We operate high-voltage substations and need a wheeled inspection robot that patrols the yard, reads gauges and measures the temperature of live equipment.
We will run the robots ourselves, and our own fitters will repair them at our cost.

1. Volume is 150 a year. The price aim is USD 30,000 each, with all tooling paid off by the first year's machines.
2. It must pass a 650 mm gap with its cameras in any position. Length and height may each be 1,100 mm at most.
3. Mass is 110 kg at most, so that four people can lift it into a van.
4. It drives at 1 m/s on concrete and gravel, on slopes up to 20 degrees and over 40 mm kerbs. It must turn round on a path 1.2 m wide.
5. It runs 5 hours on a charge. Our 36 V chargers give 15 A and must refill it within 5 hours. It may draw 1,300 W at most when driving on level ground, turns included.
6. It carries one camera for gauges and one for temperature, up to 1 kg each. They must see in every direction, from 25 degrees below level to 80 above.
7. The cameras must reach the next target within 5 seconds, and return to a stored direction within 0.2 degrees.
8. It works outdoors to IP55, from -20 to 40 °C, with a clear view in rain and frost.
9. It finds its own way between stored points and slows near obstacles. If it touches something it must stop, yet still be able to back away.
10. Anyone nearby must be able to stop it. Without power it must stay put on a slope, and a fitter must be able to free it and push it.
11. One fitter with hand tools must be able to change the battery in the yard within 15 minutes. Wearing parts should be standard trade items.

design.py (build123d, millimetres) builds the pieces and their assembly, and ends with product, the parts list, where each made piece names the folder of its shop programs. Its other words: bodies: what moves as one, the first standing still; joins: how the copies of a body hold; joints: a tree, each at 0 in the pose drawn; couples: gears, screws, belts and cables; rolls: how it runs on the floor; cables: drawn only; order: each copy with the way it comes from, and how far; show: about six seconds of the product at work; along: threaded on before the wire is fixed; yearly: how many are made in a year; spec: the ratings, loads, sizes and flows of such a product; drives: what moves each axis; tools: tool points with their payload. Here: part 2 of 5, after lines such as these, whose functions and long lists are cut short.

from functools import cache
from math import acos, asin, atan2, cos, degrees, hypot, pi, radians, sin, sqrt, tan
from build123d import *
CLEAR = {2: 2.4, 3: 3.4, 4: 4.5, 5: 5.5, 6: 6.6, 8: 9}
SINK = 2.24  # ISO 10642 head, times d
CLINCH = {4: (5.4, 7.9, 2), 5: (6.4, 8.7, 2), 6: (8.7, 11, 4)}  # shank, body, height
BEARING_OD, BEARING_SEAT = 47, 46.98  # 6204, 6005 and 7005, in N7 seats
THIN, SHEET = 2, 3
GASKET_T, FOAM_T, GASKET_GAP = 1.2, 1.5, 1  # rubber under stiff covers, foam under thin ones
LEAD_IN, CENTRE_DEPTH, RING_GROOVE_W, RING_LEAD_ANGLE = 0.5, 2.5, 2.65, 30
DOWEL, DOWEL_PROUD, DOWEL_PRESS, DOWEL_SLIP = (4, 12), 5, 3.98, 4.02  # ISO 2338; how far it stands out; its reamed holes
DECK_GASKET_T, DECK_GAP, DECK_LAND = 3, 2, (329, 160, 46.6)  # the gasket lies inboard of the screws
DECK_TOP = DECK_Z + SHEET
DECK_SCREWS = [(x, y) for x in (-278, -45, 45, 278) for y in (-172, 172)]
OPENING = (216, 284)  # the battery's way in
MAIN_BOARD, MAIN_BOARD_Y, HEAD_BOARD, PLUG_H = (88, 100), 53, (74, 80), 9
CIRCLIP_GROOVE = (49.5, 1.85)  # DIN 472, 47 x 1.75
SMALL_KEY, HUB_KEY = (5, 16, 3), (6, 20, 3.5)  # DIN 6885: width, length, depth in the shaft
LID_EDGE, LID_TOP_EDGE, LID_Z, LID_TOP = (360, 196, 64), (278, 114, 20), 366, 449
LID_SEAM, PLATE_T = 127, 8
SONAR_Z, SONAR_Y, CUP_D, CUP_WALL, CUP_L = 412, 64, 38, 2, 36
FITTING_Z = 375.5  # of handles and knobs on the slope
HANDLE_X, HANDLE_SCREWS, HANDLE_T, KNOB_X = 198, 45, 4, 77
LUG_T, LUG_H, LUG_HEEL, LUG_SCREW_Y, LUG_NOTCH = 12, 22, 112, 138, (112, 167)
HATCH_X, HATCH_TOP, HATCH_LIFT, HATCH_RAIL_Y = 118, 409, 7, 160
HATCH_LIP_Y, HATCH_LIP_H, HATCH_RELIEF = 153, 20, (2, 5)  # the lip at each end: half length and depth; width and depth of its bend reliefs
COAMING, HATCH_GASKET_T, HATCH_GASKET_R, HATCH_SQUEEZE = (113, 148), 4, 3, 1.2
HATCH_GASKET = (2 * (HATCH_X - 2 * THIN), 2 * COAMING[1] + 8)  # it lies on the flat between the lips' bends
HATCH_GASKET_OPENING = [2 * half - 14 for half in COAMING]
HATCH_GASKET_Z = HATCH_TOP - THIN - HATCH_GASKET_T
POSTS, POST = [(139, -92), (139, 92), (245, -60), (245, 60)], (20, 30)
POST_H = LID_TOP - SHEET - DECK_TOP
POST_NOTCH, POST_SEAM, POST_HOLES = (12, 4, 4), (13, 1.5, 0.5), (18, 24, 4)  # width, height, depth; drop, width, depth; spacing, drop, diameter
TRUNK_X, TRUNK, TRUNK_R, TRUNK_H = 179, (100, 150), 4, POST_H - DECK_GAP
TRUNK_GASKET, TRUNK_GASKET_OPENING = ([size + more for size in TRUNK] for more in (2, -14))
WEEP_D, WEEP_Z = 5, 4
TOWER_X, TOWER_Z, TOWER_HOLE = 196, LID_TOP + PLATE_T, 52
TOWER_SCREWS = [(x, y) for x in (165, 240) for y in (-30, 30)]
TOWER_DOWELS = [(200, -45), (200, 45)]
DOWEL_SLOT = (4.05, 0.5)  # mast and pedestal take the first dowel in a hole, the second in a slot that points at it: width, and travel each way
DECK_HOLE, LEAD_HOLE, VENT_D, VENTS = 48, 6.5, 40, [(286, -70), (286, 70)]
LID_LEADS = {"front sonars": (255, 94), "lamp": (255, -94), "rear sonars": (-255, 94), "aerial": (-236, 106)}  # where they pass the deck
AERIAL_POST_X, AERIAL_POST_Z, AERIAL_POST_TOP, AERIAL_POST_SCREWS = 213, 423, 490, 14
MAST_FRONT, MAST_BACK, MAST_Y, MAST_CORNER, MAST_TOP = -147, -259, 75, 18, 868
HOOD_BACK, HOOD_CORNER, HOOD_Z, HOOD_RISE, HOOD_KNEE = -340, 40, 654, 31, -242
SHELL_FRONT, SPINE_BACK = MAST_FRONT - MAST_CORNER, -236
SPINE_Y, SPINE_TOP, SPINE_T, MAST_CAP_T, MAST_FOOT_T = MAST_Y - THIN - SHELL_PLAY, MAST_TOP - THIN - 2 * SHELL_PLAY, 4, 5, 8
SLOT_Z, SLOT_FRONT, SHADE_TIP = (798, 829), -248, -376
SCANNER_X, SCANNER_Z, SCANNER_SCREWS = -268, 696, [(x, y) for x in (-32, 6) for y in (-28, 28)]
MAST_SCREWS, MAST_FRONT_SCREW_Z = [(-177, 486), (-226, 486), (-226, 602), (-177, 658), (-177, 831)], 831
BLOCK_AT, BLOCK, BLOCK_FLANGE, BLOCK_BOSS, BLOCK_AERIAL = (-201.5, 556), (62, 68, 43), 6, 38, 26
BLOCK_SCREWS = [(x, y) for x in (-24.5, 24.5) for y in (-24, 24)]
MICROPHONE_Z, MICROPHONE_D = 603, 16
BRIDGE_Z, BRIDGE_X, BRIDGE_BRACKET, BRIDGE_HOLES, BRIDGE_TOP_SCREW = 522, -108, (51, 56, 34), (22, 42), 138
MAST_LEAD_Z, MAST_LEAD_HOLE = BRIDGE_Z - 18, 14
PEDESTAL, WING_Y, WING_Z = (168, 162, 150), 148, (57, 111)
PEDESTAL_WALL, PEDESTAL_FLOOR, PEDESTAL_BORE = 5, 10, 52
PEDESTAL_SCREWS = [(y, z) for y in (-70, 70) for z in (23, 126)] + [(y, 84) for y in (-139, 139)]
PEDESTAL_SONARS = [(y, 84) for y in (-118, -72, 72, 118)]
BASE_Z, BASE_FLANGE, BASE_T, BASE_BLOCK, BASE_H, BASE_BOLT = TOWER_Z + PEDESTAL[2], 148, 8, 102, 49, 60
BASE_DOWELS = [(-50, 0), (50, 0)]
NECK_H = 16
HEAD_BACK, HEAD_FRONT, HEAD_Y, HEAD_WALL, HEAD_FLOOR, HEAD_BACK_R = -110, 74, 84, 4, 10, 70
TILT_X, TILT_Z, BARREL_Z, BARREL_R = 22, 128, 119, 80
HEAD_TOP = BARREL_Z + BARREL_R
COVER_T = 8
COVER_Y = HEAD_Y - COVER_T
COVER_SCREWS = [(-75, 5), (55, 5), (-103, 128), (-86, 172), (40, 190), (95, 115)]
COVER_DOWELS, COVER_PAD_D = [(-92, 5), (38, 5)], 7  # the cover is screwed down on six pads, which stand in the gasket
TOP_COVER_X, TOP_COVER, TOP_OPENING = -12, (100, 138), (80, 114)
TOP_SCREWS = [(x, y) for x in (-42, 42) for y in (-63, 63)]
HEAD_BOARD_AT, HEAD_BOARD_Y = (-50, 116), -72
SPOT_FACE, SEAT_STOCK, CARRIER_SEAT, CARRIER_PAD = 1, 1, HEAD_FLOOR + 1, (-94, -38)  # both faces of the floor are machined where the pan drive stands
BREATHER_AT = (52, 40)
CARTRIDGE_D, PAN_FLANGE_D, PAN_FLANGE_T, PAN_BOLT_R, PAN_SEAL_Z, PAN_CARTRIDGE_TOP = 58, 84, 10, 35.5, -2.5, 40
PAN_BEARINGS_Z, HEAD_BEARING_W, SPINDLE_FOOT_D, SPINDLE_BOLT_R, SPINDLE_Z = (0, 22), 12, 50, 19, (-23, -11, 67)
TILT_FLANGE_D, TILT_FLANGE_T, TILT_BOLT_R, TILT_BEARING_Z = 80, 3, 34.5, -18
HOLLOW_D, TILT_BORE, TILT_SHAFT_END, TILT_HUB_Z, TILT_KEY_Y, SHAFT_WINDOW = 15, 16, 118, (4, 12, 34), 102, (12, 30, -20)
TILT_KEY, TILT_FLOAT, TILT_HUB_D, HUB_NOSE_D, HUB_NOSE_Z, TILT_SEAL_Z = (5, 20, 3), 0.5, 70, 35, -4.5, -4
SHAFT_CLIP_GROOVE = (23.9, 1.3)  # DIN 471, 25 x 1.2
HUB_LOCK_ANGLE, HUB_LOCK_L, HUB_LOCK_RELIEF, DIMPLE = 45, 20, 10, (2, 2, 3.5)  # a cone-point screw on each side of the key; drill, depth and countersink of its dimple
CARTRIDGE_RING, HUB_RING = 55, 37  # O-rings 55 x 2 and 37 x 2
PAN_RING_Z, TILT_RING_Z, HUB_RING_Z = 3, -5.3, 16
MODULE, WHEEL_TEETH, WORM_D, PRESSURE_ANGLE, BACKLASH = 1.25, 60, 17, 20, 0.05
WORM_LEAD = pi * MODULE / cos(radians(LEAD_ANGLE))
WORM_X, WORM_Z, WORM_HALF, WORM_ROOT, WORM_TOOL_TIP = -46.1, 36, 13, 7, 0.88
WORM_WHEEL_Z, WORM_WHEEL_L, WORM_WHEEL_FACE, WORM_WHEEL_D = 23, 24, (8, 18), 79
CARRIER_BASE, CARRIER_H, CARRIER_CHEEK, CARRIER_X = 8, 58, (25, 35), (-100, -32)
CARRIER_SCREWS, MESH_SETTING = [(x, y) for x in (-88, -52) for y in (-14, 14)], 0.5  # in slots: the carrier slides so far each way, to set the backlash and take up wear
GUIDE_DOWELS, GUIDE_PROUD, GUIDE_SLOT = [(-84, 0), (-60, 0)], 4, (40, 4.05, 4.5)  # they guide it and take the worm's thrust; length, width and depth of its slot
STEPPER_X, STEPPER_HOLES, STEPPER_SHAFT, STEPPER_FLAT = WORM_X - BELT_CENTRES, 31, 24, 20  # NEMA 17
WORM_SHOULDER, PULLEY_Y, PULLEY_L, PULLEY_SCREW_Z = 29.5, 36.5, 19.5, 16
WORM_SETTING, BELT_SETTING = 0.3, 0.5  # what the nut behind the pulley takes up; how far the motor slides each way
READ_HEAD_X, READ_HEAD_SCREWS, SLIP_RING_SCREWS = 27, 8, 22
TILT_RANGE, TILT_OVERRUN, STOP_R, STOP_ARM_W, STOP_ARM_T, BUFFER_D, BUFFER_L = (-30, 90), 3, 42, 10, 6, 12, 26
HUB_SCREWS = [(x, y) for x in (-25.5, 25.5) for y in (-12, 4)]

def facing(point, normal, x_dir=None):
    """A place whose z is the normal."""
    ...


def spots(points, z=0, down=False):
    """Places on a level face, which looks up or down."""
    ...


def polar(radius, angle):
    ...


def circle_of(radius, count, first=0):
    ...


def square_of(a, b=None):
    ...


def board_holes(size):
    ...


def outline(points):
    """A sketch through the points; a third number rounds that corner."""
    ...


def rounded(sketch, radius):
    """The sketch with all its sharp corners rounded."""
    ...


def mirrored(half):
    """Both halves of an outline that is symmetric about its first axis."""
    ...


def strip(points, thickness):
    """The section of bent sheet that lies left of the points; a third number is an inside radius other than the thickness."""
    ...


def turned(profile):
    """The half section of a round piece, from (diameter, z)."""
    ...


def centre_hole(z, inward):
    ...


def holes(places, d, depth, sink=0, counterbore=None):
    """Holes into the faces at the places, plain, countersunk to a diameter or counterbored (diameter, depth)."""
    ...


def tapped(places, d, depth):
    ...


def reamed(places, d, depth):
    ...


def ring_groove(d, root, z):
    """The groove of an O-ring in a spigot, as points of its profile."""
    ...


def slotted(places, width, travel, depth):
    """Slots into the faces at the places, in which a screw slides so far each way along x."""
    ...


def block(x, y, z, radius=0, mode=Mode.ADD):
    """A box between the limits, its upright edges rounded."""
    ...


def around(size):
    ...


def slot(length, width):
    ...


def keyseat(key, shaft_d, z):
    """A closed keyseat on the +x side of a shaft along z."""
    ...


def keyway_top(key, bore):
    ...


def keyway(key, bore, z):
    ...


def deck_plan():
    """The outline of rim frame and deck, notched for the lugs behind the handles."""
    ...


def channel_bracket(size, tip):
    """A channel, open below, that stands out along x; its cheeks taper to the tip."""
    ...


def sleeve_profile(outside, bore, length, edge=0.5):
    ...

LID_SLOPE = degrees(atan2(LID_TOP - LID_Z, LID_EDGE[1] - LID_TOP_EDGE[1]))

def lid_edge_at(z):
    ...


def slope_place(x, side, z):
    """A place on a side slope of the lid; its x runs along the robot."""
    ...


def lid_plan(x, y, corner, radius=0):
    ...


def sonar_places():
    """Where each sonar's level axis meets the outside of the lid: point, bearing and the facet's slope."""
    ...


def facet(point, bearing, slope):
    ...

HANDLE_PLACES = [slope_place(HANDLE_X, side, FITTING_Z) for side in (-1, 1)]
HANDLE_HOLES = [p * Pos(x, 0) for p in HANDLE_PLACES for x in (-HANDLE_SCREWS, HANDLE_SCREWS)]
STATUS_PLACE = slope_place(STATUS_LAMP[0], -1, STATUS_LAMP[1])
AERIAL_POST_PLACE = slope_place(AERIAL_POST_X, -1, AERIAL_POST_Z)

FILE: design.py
@cache
def lid_skirt():
    """Five facets folded from one blank."""
    with BuildPart() as skirt:
        with BuildPart(mode=Mode.PRIVATE) as form:
            extrude(Plane.XY.offset(LID_Z) * lid_plan(*LID_EDGE), LID_TOP - LID_Z)
            for place in [*HANDLE_PLACES, *[facet(*sonar) for sonar in sonar_places()[2:]]]:
                split(bisect_by=Plane(place), keep=Keep.BOTTOM)
            fillet([e for e in form.edges() if e.center().X > LID_SEAM + 1 and LID_Z + 1 < e.center().Z < LID_TOP - 1], 2 * THIN)
        thicken([f for f in form.faces() if 0.3 < f.normal_at().Z < 0.9], -THIN)
        for point, bearing, slope in sonar_places():
            with BuildSketch(facet(point, bearing, slope)):
                Ellipse((CUP_D / 2 - CUP_WALL) / sin(radians(slope)) - 1, CUP_D / 2 - CUP_WALL)
            extrude(amount=-THIN, mode=Mode.SUBTRACT)
        holes(HANDLE_HOLES, CLEAR[5], THIN)
    return skirt.part


def make_front_skirt():
    with BuildPart() as skirt:
        add(lid_skirt())
        holes([STATUS_PLACE], 12.5, THIN)
    return skirt.part


def make_rear_skirt():
    with BuildPart() as skirt:
        add(lid_skirt())
        holes([AERIAL_POST_PLACE], LEAD_HOLE, THIN)
        holes([AERIAL_POST_PLACE * Pos(x, 0) for x in (-AERIAL_POST_SCREWS, AERIAL_POST_SCREWS)], CLEAR[4], THIN)
    return skirt.part


def make_crown():
    x, y, corner = LID_TOP_EDGE
    with BuildPart() as crown:
        extrude(lid_plan(x - 1.5, y - 1.5, corner - 0.7, 5), SHEET)
        holes(spots(POSTS + TOWER_SCREWS, SHEET), CLEAR[6], SHEET)
        holes(spots([(TOWER_X, 0)], SHEET), TOWER_HOLE, SHEET)
    return crown.part


def make_tower_plate():
    with BuildPart() as plate:
        extrude(lid_plan(*LID_TOP_EDGE, 5), PLATE_T)
        holes(spots(POSTS, PLATE_T), CLEAR[6], PLATE_T, sink=6 * SINK)
        holes(spots(TOWER_SCREWS, PLATE_T), CLEAR[6], PLATE_T)
        holes(spots([(TOWER_X, 0)], PLATE_T), TOWER_HOLE, PLATE_T)
        holes(spots(TOWER_DOWELS, PLATE_T), DOWEL_PRESS, PLATE_T)
    return plate.part


def sonar_cup(slope):
    """A tube along -x, mitred to lie behind a facet of that slope."""
    with BuildPart() as cup:
        with BuildSketch(Plane.YZ.offset(-CUP_L)):
            Circle(CUP_D / 2)
            Circle(CUP_D / 2 - CUP_WALL, mode=Mode.SUBTRACT)
        extrude(amount=2 * CUP_L)
        split(bisect_by=Plane.XY.rotated((0, slope, 0)), keep=Keep.BOTTOM)
    return cup.part


def make_end_cup():
    return sonar_cup(LID_SLOPE)


def make_corner_cup():
    return sonar_cup(sonar_places()[-1][2])


def make_post():
    face, (drop, seam_w, seam_deep) = -POST[0] / 2, POST_SEAM
    with BuildPart() as post:
        block(around(POST[0]), around(POST[1]), (0, POST_H))
        block((face, face + POST_NOTCH[2]), around(POST_NOTCH[0]), (POST_H - POST_NOTCH[1], POST_H), mode=Mode.SUBTRACT)
        block((face, face + seam_deep), around(POST[1]), [POST_H - drop + z for z in around(seam_w)], mode=Mode.SUBTRACT)
        holes([facing((face, y, POST_H - POST_HOLES[1]), (-1, 0, 0)) for y in around(POST_HOLES[0])], POST_HOLES[2], POST[0])
        tapped([Pos(0, 0, POST_H), Rot(180, 0, 0)], 6, 16)
    return post.part


def make_trunk():
    with BuildPart() as trunk:
        block(around(TRUNK[0]), around(TRUNK[1]), (0, TRUNK_H), TRUNK_R)
        block(around(TRUNK[0] - 2 * SHEET), around(TRUNK[1] - 2 * SHEET), (0, TRUNK_H), TRUNK_R - SHEET, Mode.SUBTRACT)
        holes([facing((TRUNK[0] / 2, 0, WEEP_Z), (1, 0, 0))], WEEP_D, SHEET)  # drains under the lid
    return trunk.part


def make_trunk_gasket():
    with BuildPart() as gasket:
        with BuildSketch():
            RectangleRounded(*TRUNK_GASKET, TRUNK_R)
            RectangleRounded(*TRUNK_GASKET_OPENING, TRUNK_R, mode=Mode.SUBTRACT)
        extrude(amount=DECK_GASKET_T)
    return gasket.part


LUG_SCREWS = [(HANDLE_X + x, side * LUG_SCREW_Y) for side in (-1, 1) for x in (-HANDLE_SCREWS, HANDLE_SCREWS)]


def make_handle_lug():  # takes the lift from a handle's screw straight to the deck
    seat, finger = slope_place(0, 1, FITTING_Z) * Pos(0, 0, -THIN), 10
    under_skirt = lambda z, depth: (lid_edge_at(z)[1] - depth / sin(radians(LID_SLOPE)), z)
    tip, back = (tuple((seat * Pos(0, 7, -depth)).position)[1:] for depth in (0, finger))
    top = DECK_TOP + LUG_H
    with BuildPart() as lug:
        extrude(Plane.YZ * outline([(*tip, 2), (*under_skirt(top, THIN), 3), (LUG_HEEL, top, 8), (LUG_HEEL, DECK_TOP), under_skirt(DECK_TOP, THIN + finger), (*back, 3)]), LUG_T / 2, both=True)
        holes([seat], 5, finger)
        tapped(spots([(0, LUG_SCREW_Y)], DECK_TOP, True), 6, 15)
    return lug.part


def make_deck():
    with BuildPart() as deck:
        with BuildSketch():
            add(deck_plan())
            RectangleRounded(*OPENING, 6, mode=Mode.SUBTRACT)
        extrude(amount=SHEET)
        holes(spots(VENTS, SHEET), VENT_D + 0.5, SHEET)  # air inlets, sheltered by the lid
        holes(spots(DECK_SCREWS, SHEET), CLINCH[5][0], SHEET)
        holes(spots([(way * x, y) for way in (-1, 1) for x, y in POSTS + LUG_SCREWS], SHEET), CLEAR[6], SHEET)
        holes(spots([(-TOWER_X, 0), (TOWER_X, 0)], SHEET), DECK_HOLE, SHEET)
        holes(spots(LID_LEADS.values(), SHEET), LEAD_HOLE, SHEET)
    return deck.part


KNOB_PLACES = [slope_place(x, 1, FITTING_Z) for x in (-KNOB_X, KNOB_X)]


def make_hatch_rail():
    y = HATCH_RAIL_Y - THIN
    with BuildPart() as rail:
        extrude(Plane.YZ * strip([(LID_EDGE[1], LID_Z), (y, LID_Z + (LID_EDGE[1] - y) * tan(radians(LID_SLOPE))), (y, DECK_TOP)], THIN), LID_SEAM - 1, both=True)
        holes(KNOB_PLACES, CLINCH[5][0], THIN)
    return rail.part


def make_coaming():  # half of the frame round the battery's way in
    x, y = COAMING
    with BuildPart() as coaming:
        extrude(strip([(x, -y), (x, y), (THIN - x, y)], THIN), HATCH_GASKET_Z + HATCH_SQUEEZE - DECK_TOP)
    return coaming.part


def make_hatch_gasket():
    with BuildPart() as gasket:
        with BuildSketch():
            RectangleRounded(*HATCH_GASKET, HATCH_GASKET_R)
            RectangleRounded(*HATCH_GASKET_OPENING, HATCH_GASKET_R, mode=Mode.SUBTRACT)
        extrude(amount=HATCH_GASKET_T)
    return gasket.part


HATCH_SEAL, HATCH_SEAL_T, HATCH_SEAL_HOLE, HATCH_SEAL_SINK = (2 * HATCH_X - 8, 22), 8, 8, 1.5


def make_hatch_seal():
    with BuildPart() as seal:
        block(around(HATCH_SEAL[0]), around(HATCH_SEAL[1]), (0, HATCH_SEAL_T), HATCH_GASKET_R)
        holes(spots([(-KNOB_X, 0), (KNOB_X, 0)], HATCH_SEAL_T), HATCH_SEAL_HOLE, HATCH_SEAL_T)
    return seal.part


def make_hatch():
    """Its ends are folded down outside the coaming, so that the top stays flat on the gasket."""
    low = LID_EDGE[1] + HATCH_LIFT / sin(radians(LID_SLOPE))
    high = low - (HATCH_TOP - LID_Z) / tan(radians(LID_SLOPE))
    lip, (width, deep) = HATCH_TOP - HATCH_LIP_H, HATCH_RELIEF
    with BuildPart() as hatch:
        extrude(Plane.YZ * strip([(low, LID_Z), (high, HATCH_TOP), (-high, HATCH_TOP), (-low, LID_Z)], THIN), HATCH_X, both=True)
        block(around(2 * HATCH_X), around(2 * HATCH_LIP_Y), (HATCH_TOP - THIN, HATCH_TOP), mode=Mode.SUBTRACT)
        extrude(Plane.XZ * strip([(HATCH_X, lip), (HATCH_X, HATCH_TOP), (-HATCH_X, HATCH_TOP), (-HATCH_X, lip)], THIN), HATCH_LIP_Y, both=True)
        slotted(spots(square_of(2 * HATCH_X, 2 * HATCH_LIP_Y + width), HATCH_TOP), width, deep - width / 2, THIN)
        holes([Rot(0, 0, turn) * p * Pos(0, 0, HATCH_LIFT) for turn in (0, 180) for p in KNOB_PLACES], CLEAR[6], THIN)
    return hatch.part


def make_handle():
    with BuildPart() as handle:
        extrude(Plane.XZ * strip([(-52, 0), (-34, 0), (-27, 26, 15), (27, 26, 15), (34, 0), (52, 0)], HANDLE_T), 9, both=True)
        fillet(handle.edges().filter_by(Axis.Z).filter_by(lambda e: abs(e.center().X) > 51), 6)
        holes(spots([(-HANDLE_SCREWS, 0), (HANDLE_SCREWS, 0)], HANDLE_T), CLEAR[5], HANDLE_T)
    return handle.part


AERIAL_POST_Y, AERIAL_POST_W, AERIAL_POST_H = -30, 46, AERIAL_POST_TOP - AERIAL_POST_Z
AERIAL_LEAD_DEPTH, AERIAL_THREAD = 44, 14


def make_aerial_post():
    rise, sole = 11 * tan(radians(LID_SLOPE)), Rot(LID_SLOPE + 180, 0, 0)
    with BuildPart() as post:
        extrude(Plane.YZ * outline([(11, rise), (-11, -rise), (AERIAL_POST_Y - 18, -rise, 3), (AERIAL_POST_Y - 18, AERIAL_POST_H, 2), (-12, AERIAL_POST_H, 2), (-12, rise + 12, 8.5), (11, rise + 12, 2)]), AERIAL_POST_W / 2, both=True)
        tapped([sole * Pos(x, 0) for x in (-AERIAL_POST_SCREWS, AERIAL_POST_SCREWS)], 4, 11)
        holes([sole], LEAD_HOLE, AERIAL_LEAD_DEPTH)
        holes([Pos(0, AERIAL_POST_Y, AERIAL_POST_H)], 8.5, AERIAL_LEAD_DEPTH, counterbore=(10, AERIAL_THREAD))
    return post.part


# ================================================================ mast
HOOD_SLOPE = degrees(atan2(HOOD_RISE, HOOD_KNEE - HOOD_BACK))
MICROPHONE_PLACE = facing((MAST_BACK, 0, MICROPHONE_Z), (-1, 0, 0))
MAST_LEAD_PLACE = facing((MAST_FRONT, 0, MAST_LEAD_Z), (1, 0, 0))
BRIDGE_TOP_PLACE = facing((MAST_FRONT - SPINE_T, 0, BRIDGE_Z + BRIDGE_TOP_SCREW), (-1, 0, 0))
MAST_FRONT_SCREW = facing((MAST_FRONT, 0, MAST_FRONT_SCREW_Z), (1, 0, 0))


def mast_side(x, z, side, y=MAST_Y):
    return facing((x, side * y, z), (0, side, 0), (-side, 0, 0))


def mast_holes(y, low=0, high=MAST_TOP):
    points = MAST_SCREWS + [(BLOCK_AT[0] + x, BLOCK_AT[1] + z) for x, z in BLOCK_SCREWS]
    return [mast_side(x, z, side, y) for side in (-1, 1) for x, z in points if low < z < high]


def mast_plan(back, corner, front=SHELL_FRONT, inset=0, radius=2 * THIN):
    cut = corner - inset * (2 - sqrt(2))
    return outline(mirrored([(back + inset, MAST_Y - inset - cut, radius), (back + inset + cut, MAST_Y - inset, radius), (front, MAST_Y - inset)]))


def under_hood():
    """All that lies below the seam between column and hood."""
    return Plane.XZ * outline([(SHELL_FRONT + 5, 0), (SHELL_FRONT + 5, HOOD_Z), (HOOD_KNEE, HOOD_Z), (2 * HOOD_BACK - HOOD_KNEE, HOOD_Z + 2 * HOOD_RISE), (2 * HOOD_BACK - HOOD_KNEE, 0)])


def outer_skin(form):
    return [f for f in form.faces() if abs(f.normal_at().Z) < 0.01 and f.normal_at().X < 0.5]


def make_mast_spine():
    with BuildPart() as spine:
        half = [(SPINE_BACK, -SPINE_Y), (SHELL_FRONT, -SPINE_Y), (MAST_FRONT, MAST_CORNER - SPINE_Y)]
        extrude(Plane.XY.offset(TOWER_Z) * strip(mirrored(half), SPINE_T), SPINE_TOP - TOWER_Z)
        holes([*mast_holes(SPINE_Y), MAST_FRONT_SCREW], 4, SPINE_T)
        holes([mast_side(*BLOCK_AT, side, SPINE_Y) for side in (-1, 1)], LEAD_HOLE, SPINE_T)
        holes([MAST_LEAD_PLACE], MAST_LEAD_HOLE, SPINE_T)
        holes([BRIDGE_TOP_PLACE], CLEAR[4], SPINE_T)
    return spine.part


def spine_plan(back, inset):
    y, cut = SPINE_Y - inset, MAST_CORNER - inset * (2 - sqrt(2))
    return [(MAST_FRONT - inset, y - cut, SPINE_T), (MAST_FRONT - inset - cut, y, SPINE_T), (back, y)]


MAST_DOWELS = [(-x, y) for x, y in TOWER_DOWELS]


def make_mast_foot():
    with BuildPart() as foot:
        extrude(outline(mirrored([*spine_plan(SPINE_BACK, SPINE_T), (MAST_BACK + 8, 52, 3)])), MAST_FOOT_T)
        holes(spots([(-x, y) for x, y in TOWER_SCREWS], MAST_FOOT_T), 6, MAST_FOOT_T)
        holes(spots([(-TOWER_X, 0)], MAST_FOOT_T), TOWER_HOLE, MAST_FOOT_T)
        locating, clocking = spots(MAST_DOWELS, MAST_FOOT_T)
        holes([locating], DOWEL_SLIP, MAST_FOOT_T)
        slotted([clocking * Rot(0, 0, 90)], *DOWEL_SLOT, MAST_FOOT_T)
    return foot.part


def make_scanner_shelf():
    with BuildPart() as shelf:
        extrude(outline(mirrored([*spine_plan(SPINE_BACK, SPINE_T), (SCANNER_X - 44, 40, 5)])), SHEET)
        holes(spots([(SCANNER_X + x, y) for x, y in SCANNER_SCREWS], SHEET), CLEAR[5], SHEET)
        holes(spots([(-TOWER_X + 14, 0)], SHEET), 40, SHEET)
    return shelf.part


def make_spine_cap():
    with BuildPart() as cap:
        extrude(outline(mirrored(spine_plan(SHELL_FRONT - 20, 0))), THIN)
    return cap.part


def make_mast_column():
    with BuildPart() as column:
        with BuildPart(mode=Mode.PRIVATE) as form:
            extrude(Plane.XY.offset(TOWER_Z + 0.5) * mast_plan(MAST_BACK, MAST_CORNER), MAST_TOP - TOWER_Z)
            extrude(under_hood(), 2 * MAST_Y, both=True, mode=Mode.INTERSECT)
        thicken(outer_skin(form), -THIN)
        holes(mast_holes(MAST_Y, high=HOOD_Z), CLEAR[4], THIN)
        holes([mast_side(*BLOCK_AT, side) for side in (-1, 1)], LEAD_HOLE, THIN)
        holes([MICROPHONE_PLACE], MICROPHONE_D + 0.5, THIN)
    return column.part


def hood_band(low, high):
    with BuildPart() as hood:
        with BuildPart(mode=Mode.PRIVATE) as form:
            extrude(Plane.XY.offset(low) * mast_plan(HOOD_BACK, HOOD_CORNER), high - low)
            extrude(under_hood(), 2 * MAST_Y, both=True, mode=Mode.SUBTRACT)
        thicken(outer_skin(form), -THIN)
        block((HOOD_BACK, SLOT_FRONT), (-MAST_Y, MAST_Y), SLOT_Z, mode=Mode.SUBTRACT)
        holes(mast_holes(MAST_Y, low, high), CLEAR[4], THIN)
    return hood.part


def make_mast_hood():
    return hood_band(HOOD_Z, SLOT_Z[0])


def make_hood_top():  # welded on at the foot of the scanner's slot, the seam ground flush
    return hood_band(SLOT_Z[0], MAST_TOP)


def make_hood_floor():
    along = lambda x: (x - HOOD_KNEE) / cos(radians(HOOD_SLOPE))
    y = MAST_Y - THIN
    with BuildPart() as floor:
        extrude(outline(mirrored([(along(HOOD_BACK + THIN), y - HOOD_CORNER + 1, 3), (along(HOOD_BACK + HOOD_CORNER + 1), y, 3), (-1, y)])), THIN)
    return floor.part


def make_mast_cap():
    with BuildPart() as cap:
        extrude(mast_plan(HOOD_BACK, HOOD_CORNER), MAST_CAP_T)
    return cap.part

def make_shade():
    with BuildPart() as shade:
        extrude(outline(mirrored([(SHADE_TIP, 38, 8), (HOOD_BACK + 6, MAST_Y, 8), (SLOT_FRONT, MAST_Y), (SLOT_FRONT, 43), (SCANNER_X - 43, 43, 42)])), THIN)
    return shade.part


def make_bridge_bracket():
    with BuildPart() as bracket:
        add(channel_bracket(BRIDGE_BRACKET, BRIDGE_BRACKET[2]))
        holes(spots([(BRIDGE_HOLES[1], y) for y in (-12, 12)]), CLEAR[4], SHEET)
        holes(spots([(BRIDGE_HOLES[0], 0)]), 14, SHEET)
    return bracket.part


def make_aerial_block():
    w, h, deep = BLOCK
    with BuildPart() as aerial_block:
        block(around(w), around(h), (0, BLOCK_FLANGE), 3)
        block(around(BLOCK_BOSS), around(h), (0, deep))
        fillet(aerial_block.faces().sort_by(Axis.Z)[-1].edges().filter_by(Axis.Y), 8)
        holes(spots(BLOCK_SCREWS, BLOCK_FLANGE), CLEAR[4], BLOCK_FLANGE)
        holes([Rot(180, 0, 0)], 12, BLOCK_AERIAL + 8)
        holes([facing((0, h / 2, BLOCK_AERIAL), (0, 1, 0))], 8.5, h / 2, counterbore=(10, AERIAL_THREAD))
    return aerial_block.part


# ================================================================ pedestal
DRAFT = tan(radians(1))
PEDESTAL_BACK = THIN + GASKET_GAP - PEDESTAL[0] / 2


def cross(side, low, high, outer, inner):
    """The pedestal seen from the front: its sides and wings grown by side, from low to high, with these corner radii."""
    y, (under, over) = PEDESTAL[1] / 2 + side, (WING_Z[0] - side, WING_Z[1] + side)
    half = [(y, low, outer), (y, under, inner), (WING_Y + side, under, outer), (WING_Y + side, over, outer), (y, over, inner), (y, high, outer)]
    return outline(half + [(-p[0], *p[1:]) for p in half[::-1]])


def pedestal_taper(x):
    return -x * DRAFT


def pedestal_room(x):
    """The hollow's section, with the ribs that take the cover's screws."""
    grow = pedestal_taper(x)
    with BuildSketch() as sketch:
        add(cross(grow - PEDESTAL_WALL, PEDESTAL_FLOOR - grow, PEDESTAL[2] - PEDESTAL_FLOOR + grow, 3, 8))
        for y, z in PEDESTAL_SCREWS:
            way, half = (1 if y > 0 else -1), 5.5 - grow / 2
            add(outline([(y + way * 20, z - half), (y - way * (6 - grow), z - half, 3), (y - way * (6 - grow), z + half, 3), (y + way * 20, z + half)]), mode=Mode.SUBTRACT)
    return rounded(sketch.sketch, 2.3)


def pedestal_hollow(stock):
    with BuildPart() as hollow:
        loft([Plane.YZ.offset(x) * pedestal_room(x) for x in (PEDESTAL_BACK - stock, PEDESTAL[0] / 2 - PEDESTAL_WALL)], ruled=True)
        fillet(hollow.faces().sort_by(Axis.X)[-1].edges(), 2.1)
    return hollow.part


def pedestal_casting(stock=0):
    """The box as it is cast, open at the back; stock lies on the back, the top and the bottom."""
    back, front = PEDESTAL_BACK - stock, PEDESTAL[0] / 2
    over = lambda x: 3 + (front - x) * DRAFT if stock else 4
    with BuildPart() as box:
        loft([Plane.YZ.offset(x) * cross(pedestal_taper(x), -over(x), PEDESTAL[2] + over(x), 4, 3) for x in (back, front)], ruled=True)
        add(pedestal_hollow(stock), mode=Mode.SUBTRACT)
    return box.part


PEDESTAL_COVER_PLACES = [facing((PEDESTAL_BACK, y, z), (-1, 0, 0)) for y, z in PEDESTAL_SCREWS]
PEDESTAL_SONAR_PLACES = [facing((PEDESTAL[0] / 2, y, z), (1, 0, 0)) for y, z in PEDESTAL_SONARS]
PEDESTAL_DOWELS, PEDESTAL_SLOT_DEPTH = [(x - TOWER_X, y) for x, y in TOWER_DOWELS], DOWEL_PROUD + 1


def make_pedestal():
    with BuildPart() as pedestal:
        add(pedestal_casting())
        block(around(2 * PEDESTAL[0]), around(3 * WING_Y), (0, PEDESTAL[2]), mode=Mode.INTERSECT)
        holes([Pos(0, 0, PEDESTAL[2])], PEDESTAL_BORE, PEDESTAL[2])
        holes(spots(square_of(2 * BASE_BOLT), PEDESTAL[2]), 8, PEDESTAL_FLOOR + 2)
        holes(spots([(x - TOWER_X, y) for x, y in TOWER_SCREWS], down=True), 6, PEDESTAL_FLOOR + 2)
        holes(spots(BASE_DOWELS, PEDESTAL[2]), DOWEL_PRESS, PEDESTAL_FLOOR + 2)
        locating, clocking = spots(PEDESTAL_DOWELS, down=True)
        holes([locating], DOWEL_SLIP, PEDESTAL_FLOOR + 2)
        slotted([clocking * Rot(0, 0, 90)], *DOWEL_SLOT, PEDESTAL_SLOT_DEPTH)
        holes(PEDESTAL_SONAR_PLACES, 24, PEDESTAL_WALL)
        tapped(PEDESTAL_COVER_PLACES, 4, 10)
    return pedestal.part


def pedestal_cover_outline():
    return cross(pedestal_taper(PEDESTAL_BACK) - 0.4, 0.5, PEDESTAL[2] - 0.5, 4, 3)


def make_pedestal_gasket():
    with BuildPart() as gasket:
        with BuildSketch():
            add(pedestal_cover_outline())
            add(pedestal_room(PEDESTAL_BACK), mode=Mode.SUBTRACT)
        extrude(amount=FOAM_T)
        holes(spots(PEDESTAL_SCREWS, FOAM_T), CLEAR[4], FOAM_T)
    return gasket.part


def make_pedestal_cover():
    with BuildPart() as cover:
        extrude(pedestal_cover_outline(), THIN)
        holes(spots(PEDESTAL_SCREWS, THIN), CLEAR[4], THIN)
    return cover.part


BASE_ROOF, SPINDLE_SEAT = 14, BASE_H + NECK_H + SPINDLE_Z[0]
SPINDLE_SCREWS, SPINDLE_DOWEL = circle_of(SPINDLE_BOLT_R, 4, 45), [(SPINDLE_BOLT_R, 0)]


def drafted_square(size, at_z, radius, span):
    """A block with two degrees of draft, which has its size at that height."""
    halves = [size / 2 - 2 * DRAFT * (z - at_z) for z in span]
    return Solid.make_loft([(Pos(0, 0, z) * outline([(x, y, radius) for x, y in mirrored([(half, half), (-half, half)])])).wire() for z, half in zip(span, halves)], ruled=True)


def base_hollow(stock):
    with BuildPart() as hollow:
        add(drafted_square(BASE_BLOCK - 16, BASE_T, 6, (-stock, BASE_H - BASE_ROOF)))
        fillet(hollow.faces().sort_by(Axis.Z)[-1].edges(), 3)
    return hollow.part


def base_casting(stock=0):
    with BuildPart() as base:
        add([drafted_square(BASE_FLANGE, 0, 12, (-stock, BASE_T)), drafted_square(BASE_BLOCK, BASE_T, 10, (BASE_T, BASE_H + stock))])
        fillet([e for e in base.edges() if abs(e.center().Z - BASE_T) < 0.01 and max(abs(e.center().X), abs(e.center().Y)) < BASE_BLOCK / 2 + 1], 3)
        add(base_hollow(stock), mode=Mode.SUBTRACT)
    return base.part


def make_head_base():
    with BuildPart() as base:
        add(base_casting())
        holes([Pos(0, 0, BASE_H)], SPINDLE_FOOT_D, BASE_H - SPINDLE_SEAT, sink=SPINDLE_FOOT_D + 2 * LEAD_IN)
        holes([Pos(0, 0, BASE_H)], 20, BASE_ROOF)
        holes(spots(SPINDLE_SCREWS, SPINDLE_SEAT), CLEAR[5], BASE_ROOF)
        holes(spots(square_of(2 * BASE_BOLT), BASE_T), CLEAR[8], BASE_T)
        holes(spots(SPINDLE_DOWEL, SPINDLE_SEAT), DOWEL_PRESS, BASE_ROOF)
        reamed(spots(BASE_DOWELS, down=True), DOWEL_SLIP, DOWEL_PROUD + 0.5)
    return base.part


# ================================================================ head
def head_section(inset=0, floor=-SPOT_FACE):
    """The head seen along the tilt axis."""
    r, front, back = BARREL_R - inset, HEAD_FRONT - inset, HEAD_BACK + inset
    crease, top = (front, BARREL_Z - sqrt(r ** 2 - (front - TILT_X) ** 2)), HEAD_TOP - inset
    with BuildSketch() as sketch:
        with BuildLine():
            Polyline((TILT_X, top), (back, top), (back, floor), (front, floor), crease)
            ThreePointArc(crease, (TILT_X + r, BARREL_Z), (TILT_X, top))
        make_face()
        for corner, radius in (((back, top), HEAD_BACK_R - inset), ((back, floor), 7 - inset), ((front, floor), 10 - inset), (crease, 12 + inset)):
            fillet(sketch.vertices().sort_by_distance((*corner, 0))[0], radius)
    return sketch.sketch


def head_room():
    """Its hollow, with the ribs for the side cover's screws."""
    with BuildSketch() as sketch:
        add(head_section(HEAD_WALL, HEAD_FLOOR))
        with Locations(*[p for p in COVER_SCREWS if p[1] > HEAD_FLOOR]):
            Circle(5.5, mode=Mode.SUBTRACT)
    return rounded(sketch.sketch, 2.5)


def head_side(x, z, y):
    return facing((x, y, z), (0, y, 0), (1, 0, 0))


HOUSING_END = COVER_Y - GASKET_GAP
TILT_SCREWS, PAN_SCREWS = circle_of(TILT_BOLT_R, 4, 45), circle_of(PAN_BOLT_R, 4, 45)
HEAD_BOARD_PLACE = facing((HEAD_BOARD_AT[0], HEAD_BOARD_Y, HEAD_BOARD_AT[1]), (0, 1, 0), (-1, 0, 0))


def housing_casting(stock=0):
    """A cup that is open toward the thermal camera; the stock lies on its rim."""
    with BuildPart() as cup:
        extrude(Plane.XZ.offset(HEAD_Y) * head_section(), HEAD_Y + HOUSING_END + stock, dir=(0, 1, 0))
        fillet(cup.faces().sort_by(Axis.Y)[0].edges(), 4)
        block([TOP_COVER_X + x for x in around(TOP_COVER[0])], around(TOP_COVER[1]), (HEAD_TOP - 2 * HEAD_WALL, HEAD_TOP), 6)
        with BuildPart(mode=Mode.SUBTRACT) as room:
            extrude(Plane.XZ.offset(HEAD_Y - HEAD_WALL) * head_room(), 2 * HEAD_Y, dir=(0, 1, 0))
            fillet(room.faces().sort_by(Axis.Y)[0].edges(), 1.5)
        with BuildSketch(Plane.XZ.offset(HEAD_Y - HEAD_WALL)):
            with Locations((TILT_X, TILT_Z)):
                Circle(TILT_FLANGE_D / 2)
        extrude(amount=HEAD_WALL - COVER_T)
        with BuildSketch(Plane(HEAD_BOARD_PLACE)):
            with Locations(*board_holes(HEAD_BOARD)):
                Circle(3.5)
        extrude(amount=HEAD_WALL - HEAD_Y - HEAD_BOARD_Y)
        fillet([e for wire in cup.faces().filter_by(Axis.Y).sort_by(Axis.Y)[1].inner_wires() for e in wire.edges()], 1)
        (back, front), top = CARRIER_PAD, CARRIER_SEAT + SEAT_STOCK
        pad = outline([(back - 2, 0), (back - 2, HEAD_FLOOR), (back, HEAD_FLOOR, 1), (back, top, 0.8), (front, top, 0.8), (front, HEAD_FLOOR, 1), (front + 2, HEAD_FLOOR), (front + 2, 0)])
        extrude(Plane.XZ.offset(HEAD_Y - HEAD_WALL) * pad, HEAD_Y - HEAD_WALL + CARRIER_CHEEK[1], dir=(0, 1, 0))  # under the pan carrier
    return cup.part


def make_head_housing():
    near = head_side(TILT_X, TILT_Z, -HEAD_Y)
    with BuildPart() as housing:
        add(housing_casting())
        holes([near], CARTRIDGE_D, COVER_T, sink=CARTRIDGE_D + 2 * LEAD_IN)
        holes([near * p for p in spots(TILT_SCREWS)], 4, COVER_T)
        under = lambda points: spots(points, -SPOT_FACE, True)
        block((CARRIER_PAD[0] - 1, CARRIER_PAD[1] + 1), (-CARRIER_CHEEK[1] - 1, CARRIER_CHEEK[1]), (CARRIER_SEAT, CARRIER_SEAT + SEAT_STOCK), mode=Mode.SUBTRACT)
        holes(under([(0, 0)]), PAN_FLANGE_D + 2, SPOT_FACE)
        holes([Rot(180, 0, 0)], CARTRIDGE_D, HEAD_FLOOR, sink=CARTRIDGE_D + 2 * LEAD_IN)
        holes(spots(PAN_SCREWS, down=True), 4, HEAD_FLOOR)
        slotted(under(CARRIER_SCREWS), CLEAR[4], MESH_SETTING, SPOT_FACE + CARRIER_SEAT)
        holes(under(GUIDE_DOWELS), DOWEL_PRESS, SPOT_FACE + CARRIER_SEAT)
        holes(under([BREATHER_AT]), 8, SPOT_FACE + HEAD_FLOOR)
        block([TOP_COVER_X + x for x in around(TOP_OPENING[0])], around(TOP_OPENING[1]), (HEAD_TOP - 2 * HEAD_WALL, HEAD_TOP), 6, Mode.SUBTRACT)
        holes(spots([(TOP_COVER_X + x, y) for x, y in TOP_SCREWS], HEAD_TOP), 3, 2 * HEAD_WALL)
        with BuildSketch(Plane.XZ.offset(-HOUSING_END)):
            with Locations(*COVER_SCREWS):
                Circle(COVER_PAD_D / 2)
        extrude(amount=-GASKET_GAP)
        tapped([head_side(x, z, COVER_Y) for x, z in COVER_SCREWS], 4, 14)
        reamed([head_side(x, z, HOUSING_END) for x, z in COVER_DOWELS], DOWEL_PRESS, DOWEL[1] - DOWEL_PROUD)
        tapped([HEAD_BOARD_PLACE * p for p in spots(board_holes(HEAD_BOARD))], 3, 6.5)
    return housing.part


# The tilt carrier's frame on the side cover, and the two buffers that end the tilt a little past its range.
STOP_HALF = degrees(asin((STOP_ARM_W + BUFFER_D) / 2 / STOP_R))
BUFFERS = [polar(STOP_R, angle) for angle in (TILT_RANGE[0] - TILT_OVERRUN - STOP_HALF, TILT_RANGE[1] + TILT_OVERRUN + STOP_HALF)]


def make_side_cover():
    at = lambda points: [(TILT_X + x, TILT_Z + z) for x, z in points]
    with BuildPart() as cover:
        extrude(head_section(), -COVER_T)
        fillet(cover.faces().sort_by(Axis.Z)[0].edges(), 2)
        holes(spots(at([(0, 0)]), -COVER_T, True), CARTRIDGE_D, COVER_T, sink=CARTRIDGE_D + 2 * LEAD_IN)
        holes(spots(at(TILT_SCREWS)), 4, COVER_T)
        holes(spots(at(BUFFERS)), 6, COVER_T)
        holes(spots(COVER_SCREWS, -COVER_T, True), CLEAR[4], COVER_T, sink=4 * SINK)
        reamed(spots(COVER_DOWELS), DOWEL_SLIP, DOWEL_PROUD - GASKET_GAP + 0.5)
        slotted(spots(at(CARRIER_SCREWS)), CLEAR[4], MESH_SETTING, COVER_T)
        holes(spots(at(GUIDE_DOWELS)), DOWEL_PRESS, COVER_T)
    return cover.part


def make_side_gasket():
    with BuildPart() as gasket:
        with BuildSketch():
            add(head_section())
            add(head_room(), mode=Mode.SUBTRACT)
        extrude(amount=GASKET_T)
        holes(spots(COVER_SCREWS, GASKET_T), COVER_PAD_D + 0.4, GASKET_T)
        holes(spots(COVER_DOWELS, GASKET_T), CLEAR[4], GASKET_T)
    return gasket.part


def make_top_cover():
    with BuildPart() as cover:
        block(around(TOP_COVER[0]), around(TOP_COVER[1]), (0, SHEET), 6)
        holes(spots(TOP_SCREWS, SHEET), CLEAR[3], SHEET)
    return cover.part


def make_top_gasket():
    with BuildPart() as gasket:
        block(around(TOP_COVER[0]), around(TOP_COVER[1]), (0, FOAM_T), 6)
        block(around(TOP_OPENING[0]), around(TOP_OPENING[1]), (0, FOAM_T), 6, Mode.SUBTRACT)
        holes(spots(TOP_SCREWS, FOAM_T), CLEAR[3], FOAM_T)
    return gasket.part


# The pan cartridge is open at the top, so that a tube backs the lower bearing's inner ring while the spindle is pressed in; spacer, upper bearing and circlip follow.
PAN_CLIP_Z, SPIGOT_D = PAN_BEARINGS_Z[1] + HEAD_BEARING_W, CARTRIDGE_D - 0.04
PAN_CARTRIDGE_PROFILE = [(BEARING_OD + 1, -PAN_FLANGE_T), (PAN_FLANGE_D - 4, -PAN_FLANGE_T), (PAN_FLANGE_D, 2 - PAN_FLANGE_T), (PAN_FLANGE_D, 0), (SPIGOT_D, 0), *ring_groove(SPIGOT_D, CARTRIDGE_RING, PAN_RING_Z),
                         (SPIGOT_D, PAN_CARTRIDGE_TOP - 1), (CARTRIDGE_D - 2, PAN_CARTRIDGE_TOP), (BEARING_OD + 1, PAN_CARTRIDGE_TOP), (BEARING_SEAT, PAN_CARTRIDGE_TOP - 0.5),
                         (BEARING_SEAT, PAN_CLIP_Z + CIRCLIP_GROOVE[1]), (CIRCLIP_GROOVE[0], PAN_CLIP_Z + CIRCLIP_GROOVE[1]), (CIRCLIP_GROOVE[0], PAN_CLIP_Z), (BEARING_SEAT, PAN_CLIP_Z),
                         (BEARING_SEAT, 0), (42, 0), (42, PAN_SEAL_Z), (BEARING_SEAT, PAN_SEAL_Z), (BEARING_SEAT, 0.5 - PAN_FLANGE_T)]


def make_pan_cartridge():
    with BuildPart() as cartridge:
        revolve(turned(PAN_CARTRIDGE_PROFILE))
        holes(spots(PAN_SCREWS, -PAN_FLANGE_T, True), CLEAR[4], PAN_FLANGE_T, counterbore=(8, 4.5))
    return cartridge.part


# ================================================================ inside the head
PAN_SPACER_PROFILE = sleeve_profile(BEARING_OD - 0.1, 41, PAN_BEARINGS_Z[1] - HEAD_BEARING_W, 0.3)
PAN_NUT_Z = CARRIER_SEAT + WORM_WHEEL_Z + WORM_WHEEL_L
PAN_KEY_Z = PAN_NUT_Z - WORM_WHEEL_L / 2 - 1
SPINDLE_PROFILE = [(HOLLOW_D + 2, SPINDLE_Z[0]), (SPINDLE_FOOT_D - 1, SPINDLE_Z[0]), (SPINDLE_FOOT_D - 0.04, SPINDLE_Z[0] + 0.5), (SPINDLE_FOOT_D - 0.04, SPINDLE_Z[1] - 0.5), (SPINDLE_FOOT_D - 1, SPINDLE_Z[1]),
                   (30, SPINDLE_Z[1]), (30, -1.5), (29, 0), (25.01, 0), (25.01, PAN_CLIP_Z), (24.98, PAN_CLIP_Z + 0.5), (24.98, PAN_NUT_Z - 2.65), (22.6, PAN_NUT_Z - 2.65), (22.6, PAN_NUT_Z),
                   (24.98, PAN_NUT_Z), (24.98, SPINDLE_Z[2] - 1.2), (22.6, SPINDLE_Z[2]), (HOLLOW_D + 1, SPINDLE_Z[2]), (HOLLOW_D, SPINDLE_Z[2] - 0.5), (HOLLOW_D, SPINDLE_Z[0] + 1)]


def make_pan_spacer():
    with BuildPart() as spacer:
        revolve(turned(PAN_SPACER_PROFILE))
    return spacer.part


def make_spindle():
    with BuildPart() as spindle:
        revolve(turned(SPINDLE_PROFILE))
        keyseat(SMALL_KEY, 25, PAN_KEY_Z)
        holes(spots(SPINDLE_SCREWS, SPINDLE_Z[1]), 5, SPINDLE_Z[1] - SPINDLE_Z[0])
        holes(spots(SPINDLE_DOWEL, SPINDLE_Z[1]), DOWEL_SLIP, SPINDLE_Z[1] - SPINDLE_Z[0])
    return spindle.part


WHEEL_PITCH_R = WHEEL_TEETH * WORM_LEAD / (2 * pi)
WHEEL_MID, THROAT_R, HOB_TIP_R = sum(WORM_WHEEL_FACE) / 2, WORM_D / 2 - MODULE, WORM_D / 2 + 1.25 * MODULE
WORM_WHEEL_PROFILE = [(26, 0), (32, 0), (32, 3.5), (40, 3.5), (40, WORM_WHEEL_FACE[0]), (WORM_WHEEL_D, WORM_WHEEL_FACE[0]), (WORM_WHEEL_D, WORM_WHEEL_FACE[1]), (40, WORM_WHEEL_FACE[1]),
                      (40, WORM_WHEEL_L - 0.5), (39, WORM_WHEEL_L), (26, WORM_WHEEL_L), (25, WORM_WHEEL_L - 0.5), (25, 0.5)]


def flank_point(side, reach, z):
    """Radius and angle at which the wheel's flank meets the worm's: z off the wheel's middle, and so far from the worm's axis."""
    r, depth, screw, flank = hypot(reach, z), reach - WORM_D / 2, WORM_LEAD / (2 * pi), tan(radians(PRESSURE_ANGLE))
    along = side * (WORM_LEAD / 4 + BACKLASH / 2 - (r - WORM_D / 2) * flank) + screw * atan2(z, reach)
    contact = depth / (side * flank * reach / r + screw * z / r ** 2)
    return hypot(contact, WHEEL_PITCH_R - depth), degrees(atan2(contact, WHEEL_PITCH_R - depth) - (contact - along) / WHEEL_PITCH_R)


def tooth_gap(z):
    """The section of a gap that a hob of the worm's size leaves when it is fed straight in."""
    deepest, clear = sqrt(HOB_TIP_R ** 2 - z ** 2), WORM_D / 2 - 1.5 * MODULE
    flanks = [[(-WORM_X - deepest, flank_point(side, deepest, z)[1]), flank_point(side, (deepest + clear) / 2, z), flank_point(side, clear, z)] for side in (-1, 1)]
    near, far = ([(*polar(*p), WHEEL_MID + z) for p in flank] for flank in flanks)
    return Wire([Edge.make_three_point_arc(*near), Edge.make_line(near[-1], far[-1]), Edge.make_three_point_arc(*far[::-1]), Edge.make_line(far[0], near[0])])


@cache
def make_worm_wheel():
    """A gear maker's stock wheel. It is throated, so that it bears on the worm along lines: about 185 MPa at 12 N m. The pair runs in synthetic low-temperature worm grease."""
    half = (WORM_WHEEL_FACE[1] - WORM_WHEEL_FACE[0]) / 2 + 0.2
    with BuildPart() as wheel:
        revolve(turned(WORM_WHEEL_PROFILE))
        with Locations((0, 0, WHEEL_MID)):
            Torus(-WORM_X, THROAT_R, mode=Mode.SUBTRACT)
        with PolarLocations(0, WHEEL_TEETH, 180 / WHEEL_TEETH):
            add(Solid.make_loft([tooth_gap(half * k / 2) for k in range(-2, 3)]), mode=Mode.SUBTRACT)
        keyway(SMALL_KEY, 25, (0, WORM_WHEEL_L))
    return wheel.part


WORM_TIP_D, WORM_ENDS, WORM_FLAT, WORM_FLAT_W = WORM_D + 2 * MODULE, (-43, 66), 3.5, 6
WORM_NUT_Z = PULLEY_Y + PULLEY_L
WORM_RELIEF = (WORM_NUT_Z - 1.5, WORM_NUT_Z + 0.5)
WORM_PROFILE = [*centre_hole(WORM_ENDS[0], 1)[::-1], (6.4, WORM_ENDS[0]), (8, WORM_ENDS[0] + 0.8), (8, -PULLEY_Y), (6.4, -PULLEY_Y), (6.4, 2 - PULLEY_Y), (8, 2 - PULLEY_Y), (8, -WORM_SHOULDER), (12, -WORM_SHOULDER), (12, -WORM_HALF - 3),
                (WORM_TIP_D, 1 - WORM_HALF), (WORM_TIP_D, WORM_HALF - 1), (12, WORM_HALF + 3), (12, WORM_SHOULDER - WORM_SETTING), (8, WORM_SHOULDER - WORM_SETTING),
                (8, WORM_RELIEF[0]), (6.4, WORM_RELIEF[0]), (6.4, WORM_RELIEF[1]), (8, WORM_RELIEF[1]), (8, WORM_ENDS[1] - 0.8), (6.4, WORM_ENDS[1]), *centre_hole(WORM_ENDS[1], -1)]


@cache
def make_worm():
    """Its thread is induction-hardened to 54 HRC and lapped; its journals are ground."""
    top = WORM_TIP_D / 2 + 0.3
    mouth = WORM_TOOL_TIP / 2 + (top - WORM_ROOT) * tan(radians(PRESSURE_ANGLE))
    section = Plane.XZ * outline(mirrored([(WORM_ROOT, WORM_TOOL_TIP / 2), (top, mouth)]))
    one_turn = Solid.sweep(section.face(), Edge.make_helix(WORM_LEAD, WORM_LEAD, WORM_D / 2), is_frenet=True)
    with BuildPart() as worm:
        revolve(turned(WORM_PROFILE))
        for k in range(-5, 5):
            add(Pos(0, 0, k * WORM_LEAD) * one_turn, mode=Mode.SUBTRACT)
        block((WORM_FLAT, 5), (-5, 5), [PULLEY_Y + PULLEY_SCREW_Z + z for z in around(WORM_FLAT_W)], mode=Mode.SUBTRACT)
    return worm.part


CARRIER_NOTCH, SHORT_CHEEK_X, STEPPER_SEAT, GUIDE_X = -40, -60, 4, -70
WORM_BEARING_SEAT, STEPPER_PILOT = 21.98, 22.1  # F608 bearings; NEMA 17
BRIDGE_SCREWS = [(WORM_X, y * sum(CARRIER_CHEEK) / 2) for y in (-1, 1)]
STEPPER_PLACE = facing((STEPPER_X, CARRIER_CHEEK[0], WORM_Z), (0, 1, 0), (1, 0, 0))


def make_carrier():
    inner, outer = CARRIER_CHEEK
    with BuildPart() as carrier:
        block(CARRIER_X, (-outer, outer), (0, CARRIER_BASE))
        block(CARRIER_X, (inner, outer), (0, CARRIER_H))
        block((SHORT_CHEEK_X, CARRIER_X[1]), (-outer, -inner), (0, CARRIER_H))
        block((CARRIER_NOTCH, 0), (-inner + 3, inner - 3), (0, CARRIER_BASE), 6, Mode.SUBTRACT)
        holes([facing((WORM_X, way * outer, WORM_Z), (0, way, 0)) for way in (-1, 1)], WORM_BEARING_SEAT, outer - inner, sink=WORM_BEARING_SEAT + 2 * LEAD_IN)
        block((CARRIER_X[0], SHORT_CHEEK_X), (inner + STEPPER_SEAT, outer), (0, CARRIER_H), mode=Mode.SUBTRACT)
        slotted([STEPPER_PLACE * Pos(0, 0, STEPPER_SEAT)], STEPPER_PILOT, BELT_SETTING, STEPPER_SEAT)  # to tension the belt
        slotted([STEPPER_PLACE * p for p in spots(square_of(STEPPER_HOLES), STEPPER_SEAT)], CLEAR[3], BELT_SETTING, STEPPER_SEAT)
        extrude(Pos(GUIDE_X, 0) * slot(*GUIDE_SLOT[:2]), GUIDE_SLOT[2], mode=Mode.SUBTRACT)
        holes(spots(CARRIER_SCREWS, CARRIER_BASE), 4, CARRIER_BASE)
        tapped(spots(BRIDGE_SCREWS, CARRIER_H), 3, 7)
    return carrier.part


READ_HEAD_HOLES, SLIP_RING_HOLES = [(READ_HEAD_X + 4, y) for y in (-READ_HEAD_SCREWS, READ_HEAD_SCREWS)], [(0, y) for y in (-SLIP_RING_SCREWS, SLIP_RING_SCREWS)]


def make_encoder_bridge():
    with BuildPart() as bridge:
        extrude(outline(mirrored([(WORM_X - 8, CARRIER_CHEEK[1] + 1, 3), (8, CARRIER_CHEEK[1] - 4, 10), (READ_HEAD_X + 10, 14, 3)])), SHEET)
        holes([Pos(0, 0, SHEET)], 32, SHEET)
        holes(spots(BRIDGE_SCREWS + READ_HEAD_HOLES, SHEET), CLEAR[3], SHEET)
        holes(spots(SLIP_RING_HOLES, SHEET), 3, SHEET)
    return bridge.part


TILT_LIP = TILT_BEARING_Z + HEAD_BEARING_W
TILT_CARTRIDGE_PROFILE = [(BEARING_OD + 1, TILT_BEARING_Z), (CARTRIDGE_D - 2, TILT_BEARING_Z), (SPIGOT_D, TILT_BEARING_Z + 1), *ring_groove(SPIGOT_D, CARTRIDGE_RING, TILT_RING_Z), (SPIGOT_D, 0),
                          (TILT_FLANGE_D, 0), (TILT_FLANGE_D, TILT_FLANGE_T - 0.5), (TILT_FLANGE_D - 1, TILT_FLANGE_T), (BEARING_OD + 1, TILT_FLANGE_T), (BEARING_SEAT, TILT_FLANGE_T - 0.5),
                          (BEARING_SEAT, TILT_SEAL_Z), (42, TILT_SEAL_Z), (42, TILT_LIP), (BEARING_SEAT, TILT_LIP), (BEARING_SEAT, TILT_BEARING_Z + 0.5)]


def make_tilt_cartridge():
    with BuildPart() as cartridge:
        revolve(turned(TILT_CARTRIDGE_PROFILE))
        holes(spots(TILT_SCREWS, TILT_FLANGE_T), CLEAR[4], TILT_FLANGE_T, sink=4 * SINK)
    return cartridge.part


# The tilt shaft's z points to the zoom camera. A circlip shuts the thermal side's bearing against spacer, stop arm, worm wheel and collar; the spacer is faced to suit. The other bearing floats.
TILT_SHOULDER, TILT_COLLAR = HEAD_Y + TILT_BEARING_Z, WORM_WHEEL_Z + WORM_WHEEL_L - COVER_Y
TILT_WHEEL_KEY_Z, SHAFT_CLIP_Z = WORM_WHEEL_Z + TILT_KEY[1] / 2 - STOP_ARM_T - COVER_Y, -HEAD_Y - TILT_LIP
HUB_LOCK_Z = sum(TILT_HUB_Z[:2]) / 2
TILT_SHAFT_PROFILE = [(TILT_BORE + 2, -TILT_SHAFT_END), (23.5, -TILT_SHAFT_END), (24.99, 2 - TILT_SHAFT_END), (24.99, SHAFT_CLIP_Z - SHAFT_CLIP_GROOVE[1]), (SHAFT_CLIP_GROOVE[0], SHAFT_CLIP_Z - SHAFT_CLIP_GROOVE[1]),
                      (SHAFT_CLIP_GROOVE[0], SHAFT_CLIP_Z), (24.99, SHAFT_CLIP_Z), (24.99, TILT_COLLAR), (30, TILT_COLLAR), (30, TILT_SHOULDER - TILT_FLOAT),
                      (24.99, TILT_SHOULDER - TILT_FLOAT), (24.99, TILT_SHAFT_END - 2), (23.5, TILT_SHAFT_END), (TILT_BORE + 2, TILT_SHAFT_END), (TILT_BORE, TILT_SHAFT_END - 1), (TILT_BORE, 1 - TILT_SHAFT_END)]
TILT_SPACER_PROFILE = sleeve_profile(31, 25.1, WORM_WHEEL_Z - STOP_ARM_T - COVER_Y + TILT_SHOULDER, 0.3)


def radial(radius, angle, z):
    """A place on a round face."""
    return facing((*polar(radius, angle), z), (*polar(1, angle), 0))


DIMPLES = [radial(12.5, side * HUB_LOCK_ANGLE, end * (HEAD_Y + HUB_LOCK_Z)) for end in (-1, 1) for side in (-1, 1)]


def make_tilt_shaft():
    with BuildPart() as shaft:
        revolve(turned(TILT_SHAFT_PROFILE))
        for z in (-TILT_KEY_Y, TILT_WHEEL_KEY_Z, TILT_KEY_Y):
            keyseat(TILT_KEY, 25, z)
        holes(DIMPLES, *DIMPLE)
        extrude(Plane((0, 0, -SHAFT_WINDOW[2]), (0, 0, 1), (1, 0, 0)) * slot(SHAFT_WINDOW[1], SHAFT_WINDOW[0]), 16, mode=Mode.SUBTRACT)  # the camera leads come in here
    return shaft.part


def make_tilt_spacer():
    with BuildPart() as spacer:
        revolve(turned(TILT_SPACER_PROFILE))
    return spacer.part


def make_stop_arm():
    with BuildPart() as arm:
        with BuildSketch():
            Circle(19)
            add(outline(mirrored([(0, STOP_ARM_W / 2), (STOP_R + 4, STOP_ARM_W / 2, 2)])), rotation=-90)
            Circle(12.6, mode=Mode.SUBTRACT)
            Rectangle(keyway_top(SMALL_KEY, 25), SMALL_KEY[0] + 0.2, align=(Align.MIN, Align.CENTER), mode=Mode.SUBTRACT)
        extrude(amount=STOP_ARM_T)
    return arm.part


TILT_HUB_PROFILE = [(26, HUB_NOSE_Z), (32, HUB_NOSE_Z), (HUB_NOSE_D, HUB_NOSE_Z + 2), (HUB_NOSE_D, TILT_HUB_Z[0]), (TILT_HUB_D - 1, TILT_HUB_Z[0]), (TILT_HUB_D, TILT_HUB_Z[0] + 0.5),
                    (TILT_HUB_D, TILT_HUB_Z[1] - 0.5), (TILT_HUB_D - 1, TILT_HUB_Z[1]), (39.9, TILT_HUB_Z[1]), *ring_groove(39.9, HUB_RING, HUB_RING_Z), (39.9, TILT_HUB_Z[2] - 1), (38, TILT_HUB_Z[2]),
                    (26, TILT_HUB_Z[2]), (25, TILT_HUB_Z[2] - 0.5), (25, HUB_NOSE_Z + 0.5)]
HUB_LOCKS = [radial(TILT_HUB_D / 2, 90 + side * HUB_LOCK_ANGLE, HUB_LOCK_Z) for side in (-1, 1)]

CONE_TIP_D = 1
HUB_LOCK_SUNK = TILT_HUB_D / 2 - 12.5 + (DIMPLE[2] - CONE_TIP_D) / 2 - HUB_LOCK_L


def make_tilt_hub():
    """One piece for both sides. Its two screws are reached from outside, so a camera comes off the shaft unopened. The lip seal runs on its nose, so that bore and keyway lie in the dry."""
    with BuildPart() as hub:
        revolve(turned(TILT_HUB_PROFILE))
        block(around(SMALL_KEY[0]), (0, keyway_top(SMALL_KEY, 25)), (HUB_NOSE_Z, TILT_HUB_Z[2]), mode=Mode.SUBTRACT)
        holes(spots(HUB_SCREWS, TILT_HUB_Z[0], True), CLEAR[5], TILT_HUB_Z[1] - TILT_HUB_Z[0], sink=5 * SINK)
        holes(HUB_LOCKS, 4, TILT_HUB_D / 2 - 10, counterbore=(CLEAR[4], HUB_LOCK_RELIEF))
    return hub.part
